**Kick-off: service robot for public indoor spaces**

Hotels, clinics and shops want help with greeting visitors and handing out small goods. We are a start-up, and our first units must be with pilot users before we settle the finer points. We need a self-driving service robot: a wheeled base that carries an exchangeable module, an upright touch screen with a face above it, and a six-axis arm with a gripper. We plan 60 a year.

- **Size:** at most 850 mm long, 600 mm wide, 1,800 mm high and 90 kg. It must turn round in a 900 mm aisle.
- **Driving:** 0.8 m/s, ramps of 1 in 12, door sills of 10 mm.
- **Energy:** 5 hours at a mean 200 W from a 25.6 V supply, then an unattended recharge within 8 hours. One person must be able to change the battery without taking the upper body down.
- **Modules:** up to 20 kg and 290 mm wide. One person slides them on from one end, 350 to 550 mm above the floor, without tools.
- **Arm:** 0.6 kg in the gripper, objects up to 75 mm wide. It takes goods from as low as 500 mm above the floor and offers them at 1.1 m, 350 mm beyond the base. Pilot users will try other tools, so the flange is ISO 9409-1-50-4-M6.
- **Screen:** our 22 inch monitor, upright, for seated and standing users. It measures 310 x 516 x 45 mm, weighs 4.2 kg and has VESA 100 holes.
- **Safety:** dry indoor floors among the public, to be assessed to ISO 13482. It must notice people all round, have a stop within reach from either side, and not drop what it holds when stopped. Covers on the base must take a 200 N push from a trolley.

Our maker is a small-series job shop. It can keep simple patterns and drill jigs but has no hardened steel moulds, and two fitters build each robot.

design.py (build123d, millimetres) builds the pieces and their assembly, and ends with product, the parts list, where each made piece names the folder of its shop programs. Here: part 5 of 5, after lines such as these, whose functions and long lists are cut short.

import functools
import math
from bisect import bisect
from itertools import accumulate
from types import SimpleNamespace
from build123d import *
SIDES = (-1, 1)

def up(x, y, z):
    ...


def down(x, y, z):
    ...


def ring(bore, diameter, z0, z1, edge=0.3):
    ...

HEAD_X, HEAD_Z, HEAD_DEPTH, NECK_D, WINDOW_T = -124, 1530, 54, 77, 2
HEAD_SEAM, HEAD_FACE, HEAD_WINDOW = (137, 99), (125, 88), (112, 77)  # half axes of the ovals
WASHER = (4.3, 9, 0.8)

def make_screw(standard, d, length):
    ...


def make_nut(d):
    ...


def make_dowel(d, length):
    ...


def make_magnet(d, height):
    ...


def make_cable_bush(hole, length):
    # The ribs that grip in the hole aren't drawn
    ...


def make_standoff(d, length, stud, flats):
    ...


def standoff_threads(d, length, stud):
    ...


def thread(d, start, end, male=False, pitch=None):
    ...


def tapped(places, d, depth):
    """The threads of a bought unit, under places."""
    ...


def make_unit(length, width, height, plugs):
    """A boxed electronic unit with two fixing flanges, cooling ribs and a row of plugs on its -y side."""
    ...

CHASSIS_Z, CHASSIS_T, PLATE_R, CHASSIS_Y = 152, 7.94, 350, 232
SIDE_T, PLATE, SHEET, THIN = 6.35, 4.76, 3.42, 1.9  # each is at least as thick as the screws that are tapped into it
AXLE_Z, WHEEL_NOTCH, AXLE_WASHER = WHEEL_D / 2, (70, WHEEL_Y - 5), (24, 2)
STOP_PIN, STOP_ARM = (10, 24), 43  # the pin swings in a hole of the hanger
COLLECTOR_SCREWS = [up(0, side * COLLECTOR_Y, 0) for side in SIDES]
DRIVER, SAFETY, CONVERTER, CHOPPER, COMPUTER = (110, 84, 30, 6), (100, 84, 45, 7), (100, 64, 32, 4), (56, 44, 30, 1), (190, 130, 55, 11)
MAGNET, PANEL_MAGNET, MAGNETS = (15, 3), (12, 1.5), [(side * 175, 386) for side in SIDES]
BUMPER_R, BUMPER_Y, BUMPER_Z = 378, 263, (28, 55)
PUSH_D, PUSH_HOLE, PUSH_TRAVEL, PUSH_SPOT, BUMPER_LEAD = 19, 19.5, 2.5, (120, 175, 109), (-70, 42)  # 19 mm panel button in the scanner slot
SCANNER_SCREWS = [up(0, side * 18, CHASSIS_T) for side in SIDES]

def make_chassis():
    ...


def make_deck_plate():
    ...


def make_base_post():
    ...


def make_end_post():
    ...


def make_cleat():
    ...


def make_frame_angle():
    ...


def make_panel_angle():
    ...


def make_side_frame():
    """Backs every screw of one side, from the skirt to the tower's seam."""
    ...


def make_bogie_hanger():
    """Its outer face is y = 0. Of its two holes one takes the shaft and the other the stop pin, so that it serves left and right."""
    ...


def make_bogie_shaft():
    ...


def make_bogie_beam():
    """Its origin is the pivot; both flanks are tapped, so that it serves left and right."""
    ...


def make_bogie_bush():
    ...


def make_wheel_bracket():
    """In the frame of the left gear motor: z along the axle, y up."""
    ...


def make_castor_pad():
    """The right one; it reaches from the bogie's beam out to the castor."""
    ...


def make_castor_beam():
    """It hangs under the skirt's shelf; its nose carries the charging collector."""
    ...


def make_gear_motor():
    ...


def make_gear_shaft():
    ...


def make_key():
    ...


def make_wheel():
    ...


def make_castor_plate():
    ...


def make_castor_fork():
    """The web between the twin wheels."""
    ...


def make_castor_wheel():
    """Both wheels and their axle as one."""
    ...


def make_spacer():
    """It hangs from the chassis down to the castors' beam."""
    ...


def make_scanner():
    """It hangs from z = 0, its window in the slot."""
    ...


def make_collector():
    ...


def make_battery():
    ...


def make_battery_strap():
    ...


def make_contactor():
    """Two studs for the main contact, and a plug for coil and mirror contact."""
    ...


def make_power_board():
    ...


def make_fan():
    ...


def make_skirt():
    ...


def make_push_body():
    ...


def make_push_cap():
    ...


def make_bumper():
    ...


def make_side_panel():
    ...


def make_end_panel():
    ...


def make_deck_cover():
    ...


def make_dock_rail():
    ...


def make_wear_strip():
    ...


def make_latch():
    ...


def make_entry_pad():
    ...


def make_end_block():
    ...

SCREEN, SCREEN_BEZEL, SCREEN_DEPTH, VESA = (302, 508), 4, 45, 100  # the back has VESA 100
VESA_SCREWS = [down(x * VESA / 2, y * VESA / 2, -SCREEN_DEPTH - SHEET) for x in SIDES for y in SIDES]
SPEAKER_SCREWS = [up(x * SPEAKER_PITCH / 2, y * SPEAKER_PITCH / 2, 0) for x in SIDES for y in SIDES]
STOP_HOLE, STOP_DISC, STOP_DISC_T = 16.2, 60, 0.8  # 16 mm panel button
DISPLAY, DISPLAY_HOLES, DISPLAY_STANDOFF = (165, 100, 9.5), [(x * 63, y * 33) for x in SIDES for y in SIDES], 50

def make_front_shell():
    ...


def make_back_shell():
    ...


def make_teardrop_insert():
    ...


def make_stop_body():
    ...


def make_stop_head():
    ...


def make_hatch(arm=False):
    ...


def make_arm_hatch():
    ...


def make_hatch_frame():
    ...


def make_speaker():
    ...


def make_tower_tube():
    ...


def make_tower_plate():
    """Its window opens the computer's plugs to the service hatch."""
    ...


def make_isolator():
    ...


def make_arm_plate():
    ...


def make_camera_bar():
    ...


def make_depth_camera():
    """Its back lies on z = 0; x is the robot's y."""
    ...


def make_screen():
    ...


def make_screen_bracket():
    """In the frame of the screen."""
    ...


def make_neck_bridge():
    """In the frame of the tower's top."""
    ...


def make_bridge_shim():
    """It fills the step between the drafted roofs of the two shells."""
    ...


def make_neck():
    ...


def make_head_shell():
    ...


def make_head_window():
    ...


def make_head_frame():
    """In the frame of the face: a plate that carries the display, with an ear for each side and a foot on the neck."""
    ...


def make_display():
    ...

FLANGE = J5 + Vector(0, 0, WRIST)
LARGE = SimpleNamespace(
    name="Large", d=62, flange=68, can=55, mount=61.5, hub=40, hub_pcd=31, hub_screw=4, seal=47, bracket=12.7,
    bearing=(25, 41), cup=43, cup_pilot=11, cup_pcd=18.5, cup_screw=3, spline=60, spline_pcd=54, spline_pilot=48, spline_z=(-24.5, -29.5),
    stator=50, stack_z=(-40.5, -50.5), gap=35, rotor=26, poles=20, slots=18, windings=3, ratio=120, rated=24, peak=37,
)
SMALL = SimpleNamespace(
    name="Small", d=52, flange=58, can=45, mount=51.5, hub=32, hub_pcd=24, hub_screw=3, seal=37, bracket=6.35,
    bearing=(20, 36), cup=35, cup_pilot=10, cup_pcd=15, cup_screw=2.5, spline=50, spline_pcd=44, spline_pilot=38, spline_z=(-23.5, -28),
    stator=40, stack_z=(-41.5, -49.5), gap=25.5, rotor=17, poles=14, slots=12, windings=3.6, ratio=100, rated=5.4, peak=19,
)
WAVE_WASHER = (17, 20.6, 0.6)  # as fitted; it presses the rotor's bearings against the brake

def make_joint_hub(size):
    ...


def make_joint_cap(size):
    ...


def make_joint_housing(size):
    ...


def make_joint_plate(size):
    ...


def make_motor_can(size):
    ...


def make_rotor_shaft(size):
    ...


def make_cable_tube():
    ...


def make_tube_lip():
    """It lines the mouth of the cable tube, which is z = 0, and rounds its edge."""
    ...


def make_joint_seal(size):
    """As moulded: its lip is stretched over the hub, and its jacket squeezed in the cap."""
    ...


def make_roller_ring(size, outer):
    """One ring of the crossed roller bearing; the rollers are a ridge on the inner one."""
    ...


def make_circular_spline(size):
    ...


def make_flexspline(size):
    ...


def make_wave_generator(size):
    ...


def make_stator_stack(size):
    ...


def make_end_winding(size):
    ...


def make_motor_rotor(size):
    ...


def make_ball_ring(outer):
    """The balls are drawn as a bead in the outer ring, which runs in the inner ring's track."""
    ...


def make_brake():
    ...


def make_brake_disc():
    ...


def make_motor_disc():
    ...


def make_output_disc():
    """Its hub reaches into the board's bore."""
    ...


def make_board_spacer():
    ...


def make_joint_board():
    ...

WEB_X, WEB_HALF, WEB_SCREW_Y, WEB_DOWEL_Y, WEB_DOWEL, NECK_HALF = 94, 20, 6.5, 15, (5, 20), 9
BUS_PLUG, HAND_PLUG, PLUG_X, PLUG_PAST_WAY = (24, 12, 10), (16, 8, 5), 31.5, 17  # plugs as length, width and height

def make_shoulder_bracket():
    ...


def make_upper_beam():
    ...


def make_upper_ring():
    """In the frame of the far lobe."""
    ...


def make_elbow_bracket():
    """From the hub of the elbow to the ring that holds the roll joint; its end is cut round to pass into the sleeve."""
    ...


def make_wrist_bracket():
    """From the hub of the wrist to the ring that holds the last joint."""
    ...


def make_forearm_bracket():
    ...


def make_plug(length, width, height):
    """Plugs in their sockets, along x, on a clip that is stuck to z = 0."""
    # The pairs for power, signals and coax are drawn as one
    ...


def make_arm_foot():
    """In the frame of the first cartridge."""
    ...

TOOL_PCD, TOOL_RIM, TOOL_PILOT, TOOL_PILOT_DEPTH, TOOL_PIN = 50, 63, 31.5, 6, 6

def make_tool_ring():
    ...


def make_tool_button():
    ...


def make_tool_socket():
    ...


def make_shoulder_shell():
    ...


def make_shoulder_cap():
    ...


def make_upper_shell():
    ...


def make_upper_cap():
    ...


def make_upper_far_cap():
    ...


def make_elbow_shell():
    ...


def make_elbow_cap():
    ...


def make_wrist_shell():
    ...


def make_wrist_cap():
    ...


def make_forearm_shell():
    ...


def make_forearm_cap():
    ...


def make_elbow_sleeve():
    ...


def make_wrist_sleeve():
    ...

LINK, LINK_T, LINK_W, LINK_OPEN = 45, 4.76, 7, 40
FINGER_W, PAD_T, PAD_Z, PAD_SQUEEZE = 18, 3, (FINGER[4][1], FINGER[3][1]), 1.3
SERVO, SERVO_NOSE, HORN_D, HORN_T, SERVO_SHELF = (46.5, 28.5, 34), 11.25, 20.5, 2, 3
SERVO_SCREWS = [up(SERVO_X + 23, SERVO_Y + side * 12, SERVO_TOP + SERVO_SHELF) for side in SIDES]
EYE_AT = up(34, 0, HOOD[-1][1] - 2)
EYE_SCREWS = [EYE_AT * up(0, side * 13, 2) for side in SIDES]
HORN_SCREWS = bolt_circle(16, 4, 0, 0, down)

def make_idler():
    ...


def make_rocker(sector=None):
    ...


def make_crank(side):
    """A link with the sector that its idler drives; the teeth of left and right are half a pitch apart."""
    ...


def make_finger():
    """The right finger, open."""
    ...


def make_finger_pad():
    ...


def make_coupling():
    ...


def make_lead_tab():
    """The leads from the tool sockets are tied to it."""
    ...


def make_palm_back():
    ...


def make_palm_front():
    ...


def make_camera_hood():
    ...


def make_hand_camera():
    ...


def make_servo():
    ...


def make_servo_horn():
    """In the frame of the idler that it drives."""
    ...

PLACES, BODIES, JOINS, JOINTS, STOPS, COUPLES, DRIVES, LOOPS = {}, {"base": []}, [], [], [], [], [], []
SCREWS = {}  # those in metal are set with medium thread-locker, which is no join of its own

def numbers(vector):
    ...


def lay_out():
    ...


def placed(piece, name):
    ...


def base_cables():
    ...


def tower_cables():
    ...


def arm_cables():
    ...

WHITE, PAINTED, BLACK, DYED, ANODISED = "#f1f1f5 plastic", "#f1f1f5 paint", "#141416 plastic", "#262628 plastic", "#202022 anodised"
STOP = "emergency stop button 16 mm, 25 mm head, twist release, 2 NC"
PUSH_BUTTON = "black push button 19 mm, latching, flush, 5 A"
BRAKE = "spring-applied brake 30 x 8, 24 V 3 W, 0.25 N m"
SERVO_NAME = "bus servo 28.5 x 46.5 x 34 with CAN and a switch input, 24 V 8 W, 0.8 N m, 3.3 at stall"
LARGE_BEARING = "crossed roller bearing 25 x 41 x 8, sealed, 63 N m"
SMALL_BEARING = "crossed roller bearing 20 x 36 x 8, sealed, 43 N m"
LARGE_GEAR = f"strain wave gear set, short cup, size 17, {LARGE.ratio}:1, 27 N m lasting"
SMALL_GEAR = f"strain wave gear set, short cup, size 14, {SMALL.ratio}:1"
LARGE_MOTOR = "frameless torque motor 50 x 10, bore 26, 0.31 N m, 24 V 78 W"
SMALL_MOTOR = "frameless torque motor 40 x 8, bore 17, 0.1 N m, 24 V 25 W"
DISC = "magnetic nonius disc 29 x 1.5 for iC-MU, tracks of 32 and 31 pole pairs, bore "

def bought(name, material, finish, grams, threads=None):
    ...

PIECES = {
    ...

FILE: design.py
    "Charging collector": bought("charging collector with two spring contacts, 10 mm of travel, 30 V 20 A", "PA6", BLACK, 280, tapped(COLLECTOR_SCREWS, 6, 14)),
    "Battery": bought("LiFePO4 battery 25.6 V 50 Ah, 60 A, with protection, fuse, thermistor and an on/off input", "ABS", "#27405f plastic", 11000),
    "Wheel driver": bought("two-channel brushless driver 24 V 2 x 15 A with two STO inputs, separate supplies for logic and brakes, CAN", "aluminium", ANODISED, 400),
    "Safety controller": bought("safety controller 24 V 5 W, 16 inputs, 4 safe and 2 plain outputs", "PC", "yellow plastic", 330),
    "Converter": bought("DC converter 24 V to 12 V 120 W", "aluminium", "aluminium", 320),
    "Contactor": bought("DC contactor 48 V 50 A with mirror contact and suppressed coil, 24 V 2 W", "PBT", BLACK, 150),
    "Brake chopper": bought("shunt regulator with its resistor, switching at 30.5 V, 15 A for 1 s", "aluminium", ANODISED, 130),
    "Computer": bought("fanless computer 12 V 35 W with two CAN, three Ethernet, USB, GMSL, two HDMI and a speaker amplifier", "aluminium", ANODISED, 1500),
    "Fan": bought("axial fan 80 x 80 x 25, 24 V 2 W, 64 m3/h", "PBT", BLACK, 85),
    "Battery isolator": bought("battery isolator for service, 48 V 100 A", "PA6", "red plastic", 140),
    "Laser scanner": bought("safety laser scanner 270 degrees with Ethernet, 24 V 4 W", "PC", BLACK, 130, tapped([Pos(0, 0, -CHASSIS_T) * at for at in SCANNER_SCREWS], 3, 8)),
    "Bumper": bought("switching safety edge 27 high, mitred to measure, 24 V", "rubber EPDM", "#1c1c1c rubber", 380),
    "Dock latch": bought("electric rotary latch 24 V 6 W with position switch", "PA6", BLACK, 170),
    "Screen": bought("open-frame touch monitor 22 inch, 12 V 25 W, VESA 100", "glass and steel", "#2a2a2c plastic", 4200, tapped([Pos(0, 0, SHEET) * at for at in VESA_SCREWS], 4, 9)),
    "Depth camera": bought("depth camera with microphones and thermal array, USB 5 V 3 W", "aluminium", BLACK, 110, tapped([up(side * 22.5, 0, 0) for side in SIDES], 3, 7)),
    "Face display": bought("display 7 inch with HDMI board, 12 V 4 W", "glass and steel", BLACK, 260, tapped([down(x, y, 0) for x, y in DISPLAY_HOLES], 3, 7)),
    "Speaker": bought("full-range loudspeaker 82 x 82 x 32, 8 ohm, 10 W", "steel", "blackened steel", 210, tapped(SPEAKER_SCREWS, 3, 4)),
    "Stop button": bought(STOP, "PA6", BLACK, 18, [thread(16, (0, 0, -0.5), (0, 0, -14), male=True, pitch=1)]),
    "Stop button head": bought(STOP, "PA6", "#d8281c plastic", 6),
    "Stop button nut": bought(STOP, "PA6", BLACK, 2, [thread(16, (0, 0, 0), (0, 0, 4), pitch=1)]),
    "Power button": bought(PUSH_BUTTON, "aluminium", ANODISED, 12, [thread(PUSH_D, (0, 0, 0), (0, 0, -16), male=True, pitch=1)]),
    "Power button cap": bought(PUSH_BUTTON, "aluminium", ANODISED, 1.3),
    "Power button nut": bought(PUSH_BUTTON, "nickel brass", "nickel", 4.2, [thread(PUSH_D, (0, 0, 0), (0, 0, 3), pitch=1)]),
    "Brake button": bought(PUSH_BUTTON, "aluminium", ANODISED, 12, [thread(PUSH_D, (0, 0, 0), (0, 0, -16), male=True, pitch=1)]),
    "Brake button cap": bought(PUSH_BUTTON, "aluminium", ANODISED, 1.3),
    "Brake button nut": bought(PUSH_BUTTON, "nickel brass", "nickel", 4.2, [thread(PUSH_D, (0, 0, 0), (0, 0, 3), pitch=1)]),
    "Stop disc": bought("emergency stop legend disc 60 x 16", "PVC", "#c9c22a plastic", 3),
    "Large roller bearing outer ring": bought(LARGE_BEARING, "bearing steel", "ground steel", 29),
    "Large roller bearing inner ring": bought(LARGE_BEARING, "bearing steel", "ground steel", 21),
    "Large circular spline": bought(LARGE_GEAR, "steel", "steel", 55),
    "Large flexspline": bought(LARGE_GEAR, "steel", "steel", 22),
    "Large wave generator": bought(LARGE_GEAR, "steel", "steel", 40),
    "Large stator": bought(LARGE_MOTOR, "laminated silicon steel", "steel", 50),
    "Large end winding": bought(LARGE_MOTOR, "copper, potted", "copper", 14),
    "Large motor rotor": bought(LARGE_MOTOR, "steel ring with neodymium magnets", "nickel", 36),
    "Large seal": bought("shaft seal 40 x 47 x 2.5, NBR", "rubber NBR", "black rubber", 2),
    "Small roller bearing outer ring": bought(SMALL_BEARING, "bearing steel", "ground steel", 24),
    "Small roller bearing inner ring": bought(SMALL_BEARING, "bearing steel", "ground steel", 16),
    "Small circular spline": bought(SMALL_GEAR, "steel", "steel", 35),
    "Small flexspline": bought(SMALL_GEAR, "steel", "steel", 14),
    "Small wave generator": bought(SMALL_GEAR, "steel", "steel", 24),
    "Small stator": bought(SMALL_MOTOR, "laminated silicon steel", "steel", 30),
    "Small end winding": bought(SMALL_MOTOR, "copper, potted", "copper", 15),
    "Small motor rotor": bought(SMALL_MOTOR, "steel ring with neodymium magnets", "nickel", 22),
    "Small seal": bought("shaft seal 32 x 37 x 2.5, NBR", "rubber NBR", "black rubber", 2),
    "Rotor bearing outer ring": {"bought": "BEARING 6801"},
    "Rotor bearing inner ring": {"bought": "BEARING 6801"},
    "Brake": bought(BRAKE, "steel", "blackened steel", 28),
    "Brake disc": bought(BRAKE, "steel", "steel", 5),
    "Wave washer": bought("wave spring washer 17 x 20.6, 1.2 high when free, 25 N at 0.6", "spring steel", "steel", 0.2),  # drawn as a flat ring
    "Motor encoder disc": bought(DISC + "12", "steel and rubber magnet", "dark grey plastic", 4.5),
    "Output encoder disc": bought(DISC + "8, with hub", "steel and rubber magnet", "dark grey plastic", 5.5),
    "Tube lip": bought("flanged nylon liner for a bore of 6.5", "PA6", WHITE, 0.1),
    "Bus plug": bought("in-line connectors, mated: XT30, keyed four-pole and MMCX, on one adhesive clip", "PA6", BLACK, 4),
    "Hand plug": bought("in-line connectors, mated: keyed six-pole of 2 A and MMCX, on one adhesive clip", "PA6", BLACK, 1.5),
    "Cable bush 16x4": bought("ribbed cable bushing for a hole of 16, 4 long", "PA6", BLACK, 0.3),
    "Cable bush 16x7": bought("ribbed cable bushing for a hole of 16, 7 long", "PA6", BLACK, 0.5),
    "Cable bush 16x10": bought("ribbed cable bushing for a hole of 16, 10 long", "PA6", BLACK, 0.6),
    "Cable bush 20x4": bought("ribbed cable bushing for a hole of 20, 4 long", "PA6", BLACK, 0.4),
    "Cable bush 24x8": bought("ribbed cable bushing for a hole of 24, 8 long", "PA6", BLACK, 0.8),
    "Board spacer": bought("spacer sleeve 2.7 x 4.5 x 11, brass", "brass", "brass", 1),
    "Tool button": bought("flush push button 13 mm, 24 V", "PC", "#a9a9b0 plastic", 2),
    "Tool socket": bought("panel socket M5, 4 poles, 24 V 1 A", "brass", "nickel", 1),
    "Hand camera": bought("board camera 32 x 16, GMSL with its supply over the coax, 1 W", "ABS", BLACK, 9, tapped([EYE_AT.inverse() * at * Pos(0, 0, -2) for at in EYE_SCREWS], 2, 6)),
    "Gripper servo": bought(SERVO_NAME, "aluminium", BLACK, 78, tapped([at * Pos(0, 0, -SERVO_SHELF) for at in SERVO_SCREWS], 2.5, 4)),
    "Gripper servo horn": bought(SERVO_NAME, "aluminium", "aluminium", 4, tapped([Pos(0, 0, LINK_T) * at for at in HORN_SCREWS], 2, 2 * HORN_T)),
    "Standoff M3x10": bought("brass hexagon standoff M3 x 10 with a stud of 6", "brass", "brass", 2, standoff_threads(3, 10, 6)),
    "Standoff M3x50": bought("brass hexagon standoff M3 x 50 with a stud of 6", "brass", "brass", 11, standoff_threads(3, 50, 6)),
    "Standoff M4x30": bought("brass hexagon standoff M4 x 30 with a stud of 8", "brass", "brass", 11, standoff_threads(4, 30, 8)),
    "Standoff M4x40": bought("brass hexagon standoff M4 x 40 with a stud of 8", "brass", "brass", 14, standoff_threads(4, 40, 8)),
    "Frame magnet": {"bought": "MAGNET 15x3"},
    "Panel magnet": {"bought": "MAGNET 12x1.5"},
    "Washer M4": {"bought": "ISO7089 M4"},
    "Nut M4": {"bought": "ISO4032 M4"},
    "Dowel 3x8": {"bought": "ISO2338 3x8"},
    "Dowel 2.5x8": {"bought": "ISO2338 2.5x8"},
    "Dowel 3x16": {"bought": "ISO2338 3x16"},
    "Dowel 3x20": {"bought": "ISO2338 3x20"},
    "Dowel 6x10": {"bought": "ISO2338 6x10"},
    "Dowel 5x20": {"bought": "ISO2338 5x20"},
    "Dowel 10x24": {"bought": "ISO2338 10x24"},
}

if __name__ == "__main__":
    order = lay_out()
    assembly = Compound(children=[
        *placed(make_chassis(), "Chassis"),  # Chassis
        *placed(make_deck_plate(), "Deck plate"),  # Deck plate
        *placed(make_base_post(), "Base post"),  # Base post
        *placed(make_end_post(), "End post"),  # End post
        *placed(make_head_frame(), "Head frame"),  # Head frame
        *placed(make_side_frame(), "Side frame"),  # Side frame
        *placed(make_frame_angle(), "Frame angle"),  # Frame angle
        *placed(make_battery_strap(), "Battery strap"),  # Battery strap
        *placed(make_tower_plate(), "Tower plate"),  # Tower plate
        *placed(make_camera_bar(), "Camera bar"),  # Camera bar
        *placed(make_screen_bracket(), "Screen bracket"),  # Screen bracket
        *placed(make_neck_bridge(), "Neck bridge"),  # Neck bridge
        *placed(make_bridge_shim(), "Bridge shim"),  # Bridge shim
        *placed(make_spacer(), "Spacer"),  # Spacer
        *placed(make_castor_beam(), "Castor beam"),  # Castor beam
        *placed(make_cleat(), "Cleat"),  # Cleat
        *placed(make_panel_angle(), "Panel angle"),  # Panel angle
        *placed(make_tower_tube(), "Tower tube"),  # Tower tube
        *placed(make_arm_plate(), "Arm plate"),  # Arm plate
        *placed(make_hatch_frame(), "Hatch frame"),  # Hatch frame
        *placed(make_wheel_bracket(), "Wheel bracket"),  # Wheel bracket
        *placed(make_bogie_hanger(), "Bogie hanger"),  # Bogie hanger
        *placed(make_bogie_shaft(), "Bogie shaft"),  # Bogie shaft
        *placed(make_bogie_beam(), "Bogie beam"),  # Bogie beam

        *placed(make_castor_pad(), "Castor pad"),  # Castor pad
        *placed(make_power_board(), "Power board"),  # Power board
        *placed(make_skirt(), "Skirt"),  # Skirt
        *placed(make_side_panel(), "Side panel"),  # Side panel
        *placed(make_end_panel(), "End panel"),  # End panel
        *placed(make_deck_cover(), "Deck cover"),  # Deck cover
        *placed(make_front_shell(), "Front shell"),  # Front shell
        *placed(make_back_shell(), "Back shell"),  # Back shell
        *placed(make_arm_hatch(), "Arm hatch"),  # Arm hatch
        *placed(make_hatch(), "Service hatch"),  # Service hatch
        *placed(make_teardrop_insert(), "Teardrop insert"),  # Teardrop insert
        *placed(make_entry_pad(), "Entry pad"),  # Entry pad
        *placed(make_end_block(), "End block"),  # End block
        *placed(make_dock_rail(), "Dock rail"),  # Dock rail
        *placed(make_wear_strip(), "Wear strip"),  # Wear strip
        *placed(make_neck(), "Neck"),  # Neck
        *placed(make_head_shell(), "Head shell"),  # Head shell
        *placed(make_head_window(), "Face window"),  # Face window
        *placed(make_head_window(), "Head cap"),  # Head cap
        *placed(make_arm_foot(), "Arm foot"),  # Arm foot
        *placed(make_joint_hub(LARGE), "Large output hub"),  # Large output hub
        *placed(make_joint_cap(LARGE), "Large bearing cap"),  # Large bearing cap
        *placed(make_joint_housing(LARGE), "Large joint housing"),  # Large joint housing
        *placed(make_joint_plate(LARGE), "Large bearing plate"),  # Large bearing plate
        *placed(make_motor_can(LARGE), "Large motor can"),  # Large motor can
        *placed(make_rotor_shaft(LARGE), "Large rotor shaft"),  # Large rotor shaft
        *placed(make_joint_hub(SMALL), "Small output hub"),  # Small output hub
        *placed(make_joint_cap(SMALL), "Small bearing cap"),  # Small bearing cap
        *placed(make_joint_housing(SMALL), "Small joint housing"),  # Small joint housing
        *placed(make_joint_plate(SMALL), "Small bearing plate"),  # Small bearing plate
        *placed(make_motor_can(SMALL), "Small motor can"),  # Small motor can
        *placed(make_rotor_shaft(SMALL), "Small rotor shaft"),  # Small rotor shaft
        *placed(make_cable_tube(), "Cable tube"),  # Cable tube
        *placed(make_joint_board(), "Joint board"),  # Joint board
        *placed(make_shoulder_bracket(), "Shoulder bracket"),  # Shoulder bracket
        *placed(make_upper_beam(), "Upper arm beam"),  # Upper arm beam
        *placed(make_upper_ring(), "Upper arm ring"),  # Upper arm ring
        *placed(make_elbow_bracket(), "Elbow bracket"),  # Elbow bracket
        *placed(make_forearm_bracket(), "Forearm bracket"),  # Forearm bracket
        *placed(make_wrist_bracket(), "Wrist bracket"),  # Wrist bracket
        *placed(make_shoulder_shell(), "Shoulder shell"),  # Shoulder shell
        *placed(make_shoulder_cap(), "Shoulder cap"),  # Shoulder cap
        *placed(make_upper_shell(), "Upper arm shell"),  # Upper arm shell
        *placed(make_upper_cap(), "Upper arm cap"),  # Upper arm cap
        *placed(make_upper_far_cap(), "Upper arm far cap"),  # Upper arm far cap
        *placed(make_elbow_shell(), "Elbow shell"),  # Elbow shell
        *placed(make_elbow_cap(), "Elbow cap"),  # Elbow cap
        *placed(make_elbow_sleeve(), "Elbow sleeve"),  # Elbow sleeve
        *placed(make_forearm_shell(), "Forearm shell"),  # Forearm shell
        *placed(make_forearm_cap(), "Forearm cap"),  # Forearm cap
        *placed(make_wrist_shell(), "Wrist shell"),  # Wrist shell
        *placed(make_wrist_cap(), "Wrist cap"),  # Wrist cap
        *placed(make_wrist_sleeve(), "Wrist sleeve"),  # Wrist sleeve
        *placed(make_tool_ring(), "Tool ring"),  # Tool ring
        *placed(make_coupling(), "Gripper coupling"),  # Gripper coupling
        *placed(make_lead_tab(), "Lead tab"),  # Lead tab
        *placed(make_palm_back(), "Palm back"),  # Palm back
        *placed(make_palm_front(), "Palm front"),  # Palm front
        *placed(make_camera_hood(), "Camera hood"),  # Camera hood
        *placed(make_finger(), "Finger"),  # Finger
        *placed(make_finger_pad(), "Finger pad"),  # Finger pad
        *placed(make_idler(), "Idler"),  # Idler
        *placed(make_rocker(), "Rocker"),  # Rocker
        *placed(make_crank(1), "Right crank"),  # Right crank
        *placed(make_crank(-1), "Left crank"),  # Left crank
        *placed(make_gear_motor(), "Gear motor"),  # Gear motor
        *placed(make_gear_shaft(), "Gear motor shaft"),  # Gear motor shaft
        *placed(make_key(), "Key"),  # Key
        *placed(make_wheel(), "Drive wheel"),  # Drive wheel
        *placed(ring(6.4, AXLE_WASHER[0], 0, AXLE_WASHER[1], 0), "Axle washer"),  # Axle washer
        *placed(ring(8.4, AXLE_WASHER[0], 0, AXLE_WASHER[1], 0), "Shaft washer"),  # Shaft washer
        *placed(make_bogie_bush(), "Bogie bush"),  # Bogie bush
        *placed(make_castor_plate(), "Castor plate"),  # Castor plate
        *placed(make_castor_fork(), "Castor fork"),  # Castor fork
        *placed(make_castor_wheel(), "Castor wheel"),  # Castor wheel
        *placed(make_collector(), "Charging collector"),  # Charging collector
        *placed(make_battery(), "Battery"),  # Battery
        *placed(make_unit(*DRIVER), "Wheel driver"),  # Wheel driver
        *placed(make_unit(*SAFETY), "Safety controller"),  # Safety controller
        *placed(make_unit(*CONVERTER), "Converter"),  # Converter
        *placed(make_unit(*CHOPPER), "Brake chopper"),  # Brake chopper
        *placed(make_contactor(), "Contactor"),  # Contactor
        *placed(make_unit(*COMPUTER), "Computer"),  # Computer
        *placed(make_fan(), "Fan"),  # Fan
        *placed(make_isolator(), "Battery isolator"),  # Battery isolator
        *placed(make_scanner(), "Laser scanner"),  # Laser scanner
        *placed(make_bumper(), "Bumper"),  # Bumper
        *placed(make_latch(), "Dock latch"),  # Dock latch
        *placed(make_screen(), "Screen"),  # Screen
        *placed(make_depth_camera(), "Depth camera"),  # Depth camera
        *placed(make_display(), "Face display"),  # Face display
        *placed(make_speaker(), "Speaker"),  # Speaker
        *placed(make_stop_body(), "Stop button"),  # Stop button
        *placed(make_stop_head(), "Stop button head"),  # Stop button head
        *placed(ring(16, 21, 0, 4), "Stop button nut"),  # Stop button nut
        *placed(make_push_body(), "Power button"),  # Power button
        *placed(make_push_cap(), "Power button cap"),  # Power button cap
        *placed(make_nut(PUSH_D), "Power button nut"),  # Power button nut
        *placed(make_push_body(), "Brake button"),  # Brake button
        *placed(make_push_cap(), "Brake button cap"),  # Brake button cap
        *placed(make_nut(PUSH_D), "Brake button nut"),  # Brake button nut
        *placed(ring(STOP_HOLE, STOP_DISC, 0, STOP_DISC_T, 0), "Stop disc"),  # Stop disc
        *placed(make_roller_ring(LARGE, True), "Large roller bearing outer ring"),  # Large roller bearing outer ring
        *placed(make_roller_ring(LARGE, False), "Large roller bearing inner ring"),  # Large roller bearing inner ring
        *placed(make_circular_spline(LARGE), "Large circular spline"),  # Large circular spline
        *placed(make_flexspline(LARGE), "Large flexspline"),  # Large flexspline
        *placed(make_wave_generator(LARGE), "Large wave generator"),  # Large wave generator
        *placed(make_stator_stack(LARGE), "Large stator"),  # Large stator
        *placed(make_end_winding(LARGE), "Large end winding"),  # Large end winding
        *placed(make_motor_rotor(LARGE), "Large motor rotor"),  # Large motor rotor
        *placed(make_joint_seal(LARGE), "Large seal"),  # Large seal
        *placed(make_roller_ring(SMALL, True), "Small roller bearing outer ring"),  # Small roller bearing outer ring
        *placed(make_roller_ring(SMALL, False), "Small roller bearing inner ring"),  # Small roller bearing inner ring
        *placed(make_circular_spline(SMALL), "Small circular spline"),  # Small circular spline
        *placed(make_flexspline(SMALL), "Small flexspline"),  # Small flexspline
        *placed(make_wave_generator(SMALL), "Small wave generator"),  # Small wave generator
        *placed(make_stator_stack(SMALL), "Small stator"),  # Small stator
        *placed(make_end_winding(SMALL), "Small end winding"),  # Small end winding
        *placed(make_motor_rotor(SMALL), "Small motor rotor"),  # Small motor rotor
        *placed(make_joint_seal(SMALL), "Small seal"),  # Small seal
        *placed(make_ball_ring(True), "Rotor bearing outer ring"),  # Rotor bearing outer ring
        *placed(make_ball_ring(False), "Rotor bearing inner ring"),  # Rotor bearing inner ring
        *placed(make_brake(), "Brake"),  # Brake
        *placed(make_brake_disc(), "Brake disc"),  # Brake disc
        *placed(ring(*WAVE_WASHER[:2], 0, WAVE_WASHER[2], 0), "Wave washer"),  # Wave washer
        *placed(make_motor_disc(), "Motor encoder disc"),  # Motor encoder disc
        *placed(make_output_disc(), "Output encoder disc"),  # Output encoder disc
        *placed(make_tube_lip(), "Tube lip"),  # Tube lip
        *placed(make_plug(*BUS_PLUG), "Bus plug"),  # Bus plug
        *placed(make_plug(*HAND_PLUG), "Hand plug"),  # Hand plug
        *placed(make_cable_bush(16, 4), "Cable bush 16x4"),  # Cable bush 16x4
        *placed(make_cable_bush(16, 7), "Cable bush 16x7"),  # Cable bush 16x7
        *placed(make_cable_bush(16, 10), "Cable bush 16x10"),  # Cable bush 16x10
        *placed(make_cable_bush(20, 4), "Cable bush 20x4"),  # Cable bush 20x4
        *placed(make_cable_bush(24, 8), "Cable bush 24x8"),  # Cable bush 24x8
        *placed(make_board_spacer(), "Board spacer"),  # Board spacer
        *placed(make_tool_button(), "Tool button"),  # Tool button
        *placed(make_tool_socket(), "Tool socket"),  # Tool socket
        *placed(make_hand_camera(), "Hand camera"),  # Hand camera
        *placed(make_servo(), "Gripper servo"),  # Gripper servo
        *placed(make_servo_horn(), "Gripper servo horn"),  # Gripper servo horn
        *placed(make_standoff(3, 10, 6, 5.5), "Standoff M3x10"),  # Standoff M3x10
        *placed(make_standoff(3, 50, 6, 5.5), "Standoff M3x50"),  # Standoff M3x50
        *placed(make_standoff(4, 30, 8, 7), "Standoff M4x30"),  # Standoff M4x30
        *placed(make_standoff(4, 40, 8, 7), "Standoff M4x40"),  # Standoff M4x40
        *placed(make_magnet(*MAGNET), "Frame magnet"),  # Frame magnet
        *placed(make_magnet(*PANEL_MAGNET), "Panel magnet"),  # Panel magnet
        *placed(ring(*WASHER[:2], 0, WASHER[2], 0), "Washer M4"),  # Washer M4
        *placed(make_nut(4), "Nut M4"),  # Nut M4
        *placed(make_dowel(2.5, 8), "Dowel 2.5x8"),  # Dowel 2.5x8
        *placed(make_dowel(3, 8), "Dowel 3x8"),  # Dowel 3x8
        *placed(make_dowel(3, 16), "Dowel 3x16"),  # Dowel 3x16
        *placed(make_dowel(3, 20), "Dowel 3x20"),  # Dowel 3x20
        *placed(make_dowel(6, 10), "Dowel 6x10"),  # Dowel 6x10
        *placed(make_dowel(*WEB_DOWEL), "Dowel 5x20"),  # Dowel 5x20
        *placed(make_dowel(*STOP_PIN), "Dowel 10x24"),  # Dowel 10x24
        *placed(make_screw("ISO10642", 3, 10), "Countersunk screw M3x10"),  # Countersunk screw M3x10
        *placed(make_screw("ISO10642", 6, 25), "Countersunk screw M6x25"),  # Countersunk screw M6x25
        *placed(make_screw("ISO4762", 2, 6), "Cap screw M2x6"),  # Cap screw M2x6
        *placed(make_screw("ISO4762", 2, 8), "Cap screw M2x8"),  # Cap screw M2x8
        *placed(make_screw("ISO4762", 2, 10), "Cap screw M2x10"),  # Cap screw M2x10
        *placed(make_screw("ISO4762", 2.5, 8), "Cap screw M2.5x8"),  # Cap screw M2.5x8
        *placed(make_screw("ISO4762", 3, 8), "Cap screw M3x8"),  # Cap screw M3x8
        *placed(make_screw("ISO4762", 3, 12), "Cap screw M3x12"),  # Cap screw M3x12
        *placed(make_screw("ISO4762", 3, 14), "Cap screw M3x14"),  # Cap screw M3x14
        *placed(make_screw("ISO4762", 3, 18), "Cap screw M3x18"),  # Cap screw M3x18
        *placed(make_screw("ISO4762", 3, 20), "Cap screw M3x20"),  # Cap screw M3x20
        *placed(make_screw("ISO4762", 3, 30), "Cap screw M3x30"),  # Cap screw M3x30
        *placed(make_screw("ISO4762", 4, 6), "Cap screw M4x6"),  # Cap screw M4x6
        *placed(make_screw("ISO4762", 4, 8), "Cap screw M4x8"),  # Cap screw M4x8
        *placed(make_screw("ISO4762", 4, 10), "Cap screw M4x10"),  # Cap screw M4x10
        *placed(make_screw("ISO4762", 4, 16), "Cap screw M4x16"),  # Cap screw M4x16
        *placed(make_screw("ISO4762", 4, 18), "Cap screw M4x18"),  # Cap screw M4x18
        *placed(make_screw("ISO4762", 4, 25), "Cap screw M4x25"),  # Cap screw M4x25
        *placed(make_screw("ISO4762", 4, 30), "Cap screw M4x30"),  # Cap screw M4x30
        *placed(make_screw("ISO4762", 5, 8), "Cap screw M5x8"),  # Cap screw M5x8
        *placed(make_screw("ISO4762", 5, 10), "Cap screw M5x10"),  # Cap screw M5x10
        *placed(make_screw("ISO4762", 5, 12), "Cap screw M5x12"),  # Cap screw M5x12
        *placed(make_screw("ISO4762", 5, 20), "Cap screw M5x20"),  # Cap screw M5x20
        *placed(make_screw("ISO4762", 6, 12), "Cap screw M6x12"),  # Cap screw M6x12
        *placed(make_screw("ISO4762", 6, 14), "Cap screw M6x14"),  # Cap screw M6x14
        *placed(make_screw("ISO4762", 6, 16), "Cap screw M6x16"),  # Cap screw M6x16
        *placed(make_screw("ISO4762", 8, 20), "Cap screw M8x20"),  # Cap screw M8x20
        *placed(make_screw("ISO4762", 8, 90), "Cap screw M8x90"),  # Cap screw M8x90
        *placed(make_screw("ISO7380", 2.5, 6), "Button screw M2.5x6"),  # Button screw M2.5x6
        *placed(make_screw("ISO7380", 2.5, 8), "Button screw M2.5x8"),  # Button screw M2.5x8
        *placed(make_screw("ISO7380", 2.5, 10), "Button screw M2.5x10"),  # Button screw M2.5x10
        *placed(make_screw("ISO7380", 2.5, 12), "Button screw M2.5x12"),  # Button screw M2.5x12
        *placed(make_screw("ISO7380", 2.5, 14), "Button screw M2.5x14"),  # Button screw M2.5x14
        *placed(make_screw("ISO7380", 2.5, 16), "Button screw M2.5x16"),  # Button screw M2.5x16
        *placed(make_screw("ISO7380", 3, 6), "Button screw M3x6"),  # Button screw M3x6
        *placed(make_screw("ISO7380", 3, 8), "Button screw M3x8"),  # Button screw M3x8
        *placed(make_screw("ISO7380", 4, 10), "Button screw M4x10"),  # Button screw M4x10
        *placed(make_screw("ISO7380", 4, 12), "Button screw M4x12"),  # Button screw M4x12
        *placed(make_screw("ISO7380", 4, 25), "Button screw M4x25"),  # Button screw M4x25
        *placed(make_screw("ISO7380", 5, 25), "Button screw M5x25"),  # Button screw M5x25
        *placed(make_screw("ISO7380", 6, 8), "Button screw M6x8"),  # Button screw M6x8
        *placed(make_screw("ISO7380", 6, 12), "Button screw M6x12"),  # Button screw M6x12
        *placed(make_screw("ISO7380", 6, 16), "Button screw M6x16"),  # Button screw M6x16
        *placed(make_screw("TAPPING", 2.2, 6.5), "Tapping screw 2.2x6.5"),  # Tapping screw 2.2x6.5
        *placed(make_screw("TAPPING", 2.9, 9.5), "Tapping screw 2.9x9.5"),  # Tapping screw 2.9x9.5
        *placed(make_screw("TAPPING", 2.9, 13), "Tapping screw 2.9x13"),  # Tapping screw 2.9x13
        *placed(make_screw("TAPPING", 2.9, 16), "Tapping screw 2.9x16"),  # Tapping screw 2.9x16
        *placed(make_screw("TAPPING", 2.9, 19), "Tapping screw 2.9x19"),  # Tapping screw 2.9x19
        *placed(make_screw("TAPPING", 2.9, 25), "Tapping screw 2.9x25"),  # Tapping screw 2.9x25
    ])

    product = {
        "name": "Service robot with a mobile base and a six-axis arm",
        "yearly": 60,
        "pieces": {**PIECES, **{name: {"bought": size, "finish": "zinc steel"} for name, size in SCREWS.items()}},
        "bodies": BODIES,
        "joins": JOINS,
        "joints": JOINTS,
        "stops": STOPS,
        "loops": LOOPS,
        "couples": COUPLES,
        "drives": DRIVES,
        "tools": [{"on": "Finger-1", "at": numbers(FLANGE + Vector(0, 0, sum(PAD_Z) / 2)), "payload_kg": 0.6}],
        "rolls": {"along": [1, 0, 0], "wheels": [["left wheel", "Drive wheel-1"], ["right wheel", "Drive wheel-2"], *([name, BODIES[name][0]] for name in BODIES if name.endswith("castor wheel"))]},
        "carries": [{"on": ["Dock rail-1", "Dock rail-2"], "newtons": 200}],
        # Rails:
        #   BATTERY  25.6 V, 60 A: battery, isolator, power board. The power button switches the battery's own output on and off.
        #            The collector charges it with 10 A, through an ideal diode and a 15 A fuse.
        #   MOTION   25.6 V, 24 A, behind two contactors in series: wheel driver and chopper (20 A fuse), and the arm's motors (15 A fuse).
        #            For either stop button, either bumper or a scanner's field the safety controller drops each contactor, and each STO
        #            input of the wheel driver, by an output of its own; it reads both mirror contacts back. At a start the first contactor
        #            charges the drives through 100 ohms, and then the second closes. The chopper takes what the drives feed back.
        #   BRAKES   25.6 V, 3 A, from MOTION, so that every brake closes at a stop; or from LOGIC while the brake button is latched. The safety
        #            controller then keeps MOTION off, the wheels are free, and the arm is free for as long as the tool button is held.
        #   TOOL     25.6 V, 2 A, stays on at a stop: the joints' processors and encoders, the gripper's servo, and the tool sockets (0.5 A fuse).
        #   LOGIC    25.6 V, 3 A, stays on: safety controller, scanners, fan, dock latch and the wheel driver's logic.
        #   12 V     10 A from the converter (7.5 A fuse), by one cable each to screen, face display and computer, which feeds both cameras
        #            and the speaker; 80 W in all.
        # Each gear motor has one cable from the wheel driver for phases, encoder and brake. Each scanner has one to the safety controller
        # and one to the computer. The computer's cables to wheel driver, safety controller and first joint carry data only.
        # Each joint board drives its brake and its motor (large 3.6 A, 5.6 A peak; small 1.5 A, 5.3 A peak), and reads both encoder discs.
        # The controller holds the arm's whole draw to 15 A. The gripper's servo also reads the tool button.
        # A cable with several cores is drawn as one, and the plugs on boards and units are left out
        "cables": base_cables() + tower_cables() + arm_cables(),
        "order": order,
        "show": [
            {"move": {"roll": 300, "shoulder": 70, "elbow": -70, "wrist": -70}, "seconds": 1.4},
            {"move": {"shoulder": 76, "elbow": -106, "wrist": -150, "flange": 90}, "seconds": 1},
            {"move": {"gripper": -70}, "seconds": 0.5},
            {"move": {"base": 70, "shoulder": 115, "elbow": -80, "forearm": -70, "wrist": -110, "flange": 0}, "seconds": 1.4},
            {"move": {"gripper": 0}, "seconds": 0.5},
            {"move": {"roll": 0, "base": 0, "shoulder": 0, "elbow": 0, "forearm": 0, "wrist": 0}, "seconds": 1.6},
        ],
        "spec": {
            "size": [2 * BUMPER_R, 2 * BUMPER_Y, HEAD_Z + HEAD_SEAM[1]], "grams": 82000, "volts": 25.6, "watts": 200, "run_hours": 5,
            "mates": [["Tool ring-1", f"PCD {TOOL_PCD}"], ["Screen bracket-1", f"VESA {VESA}"]],
        },
    }
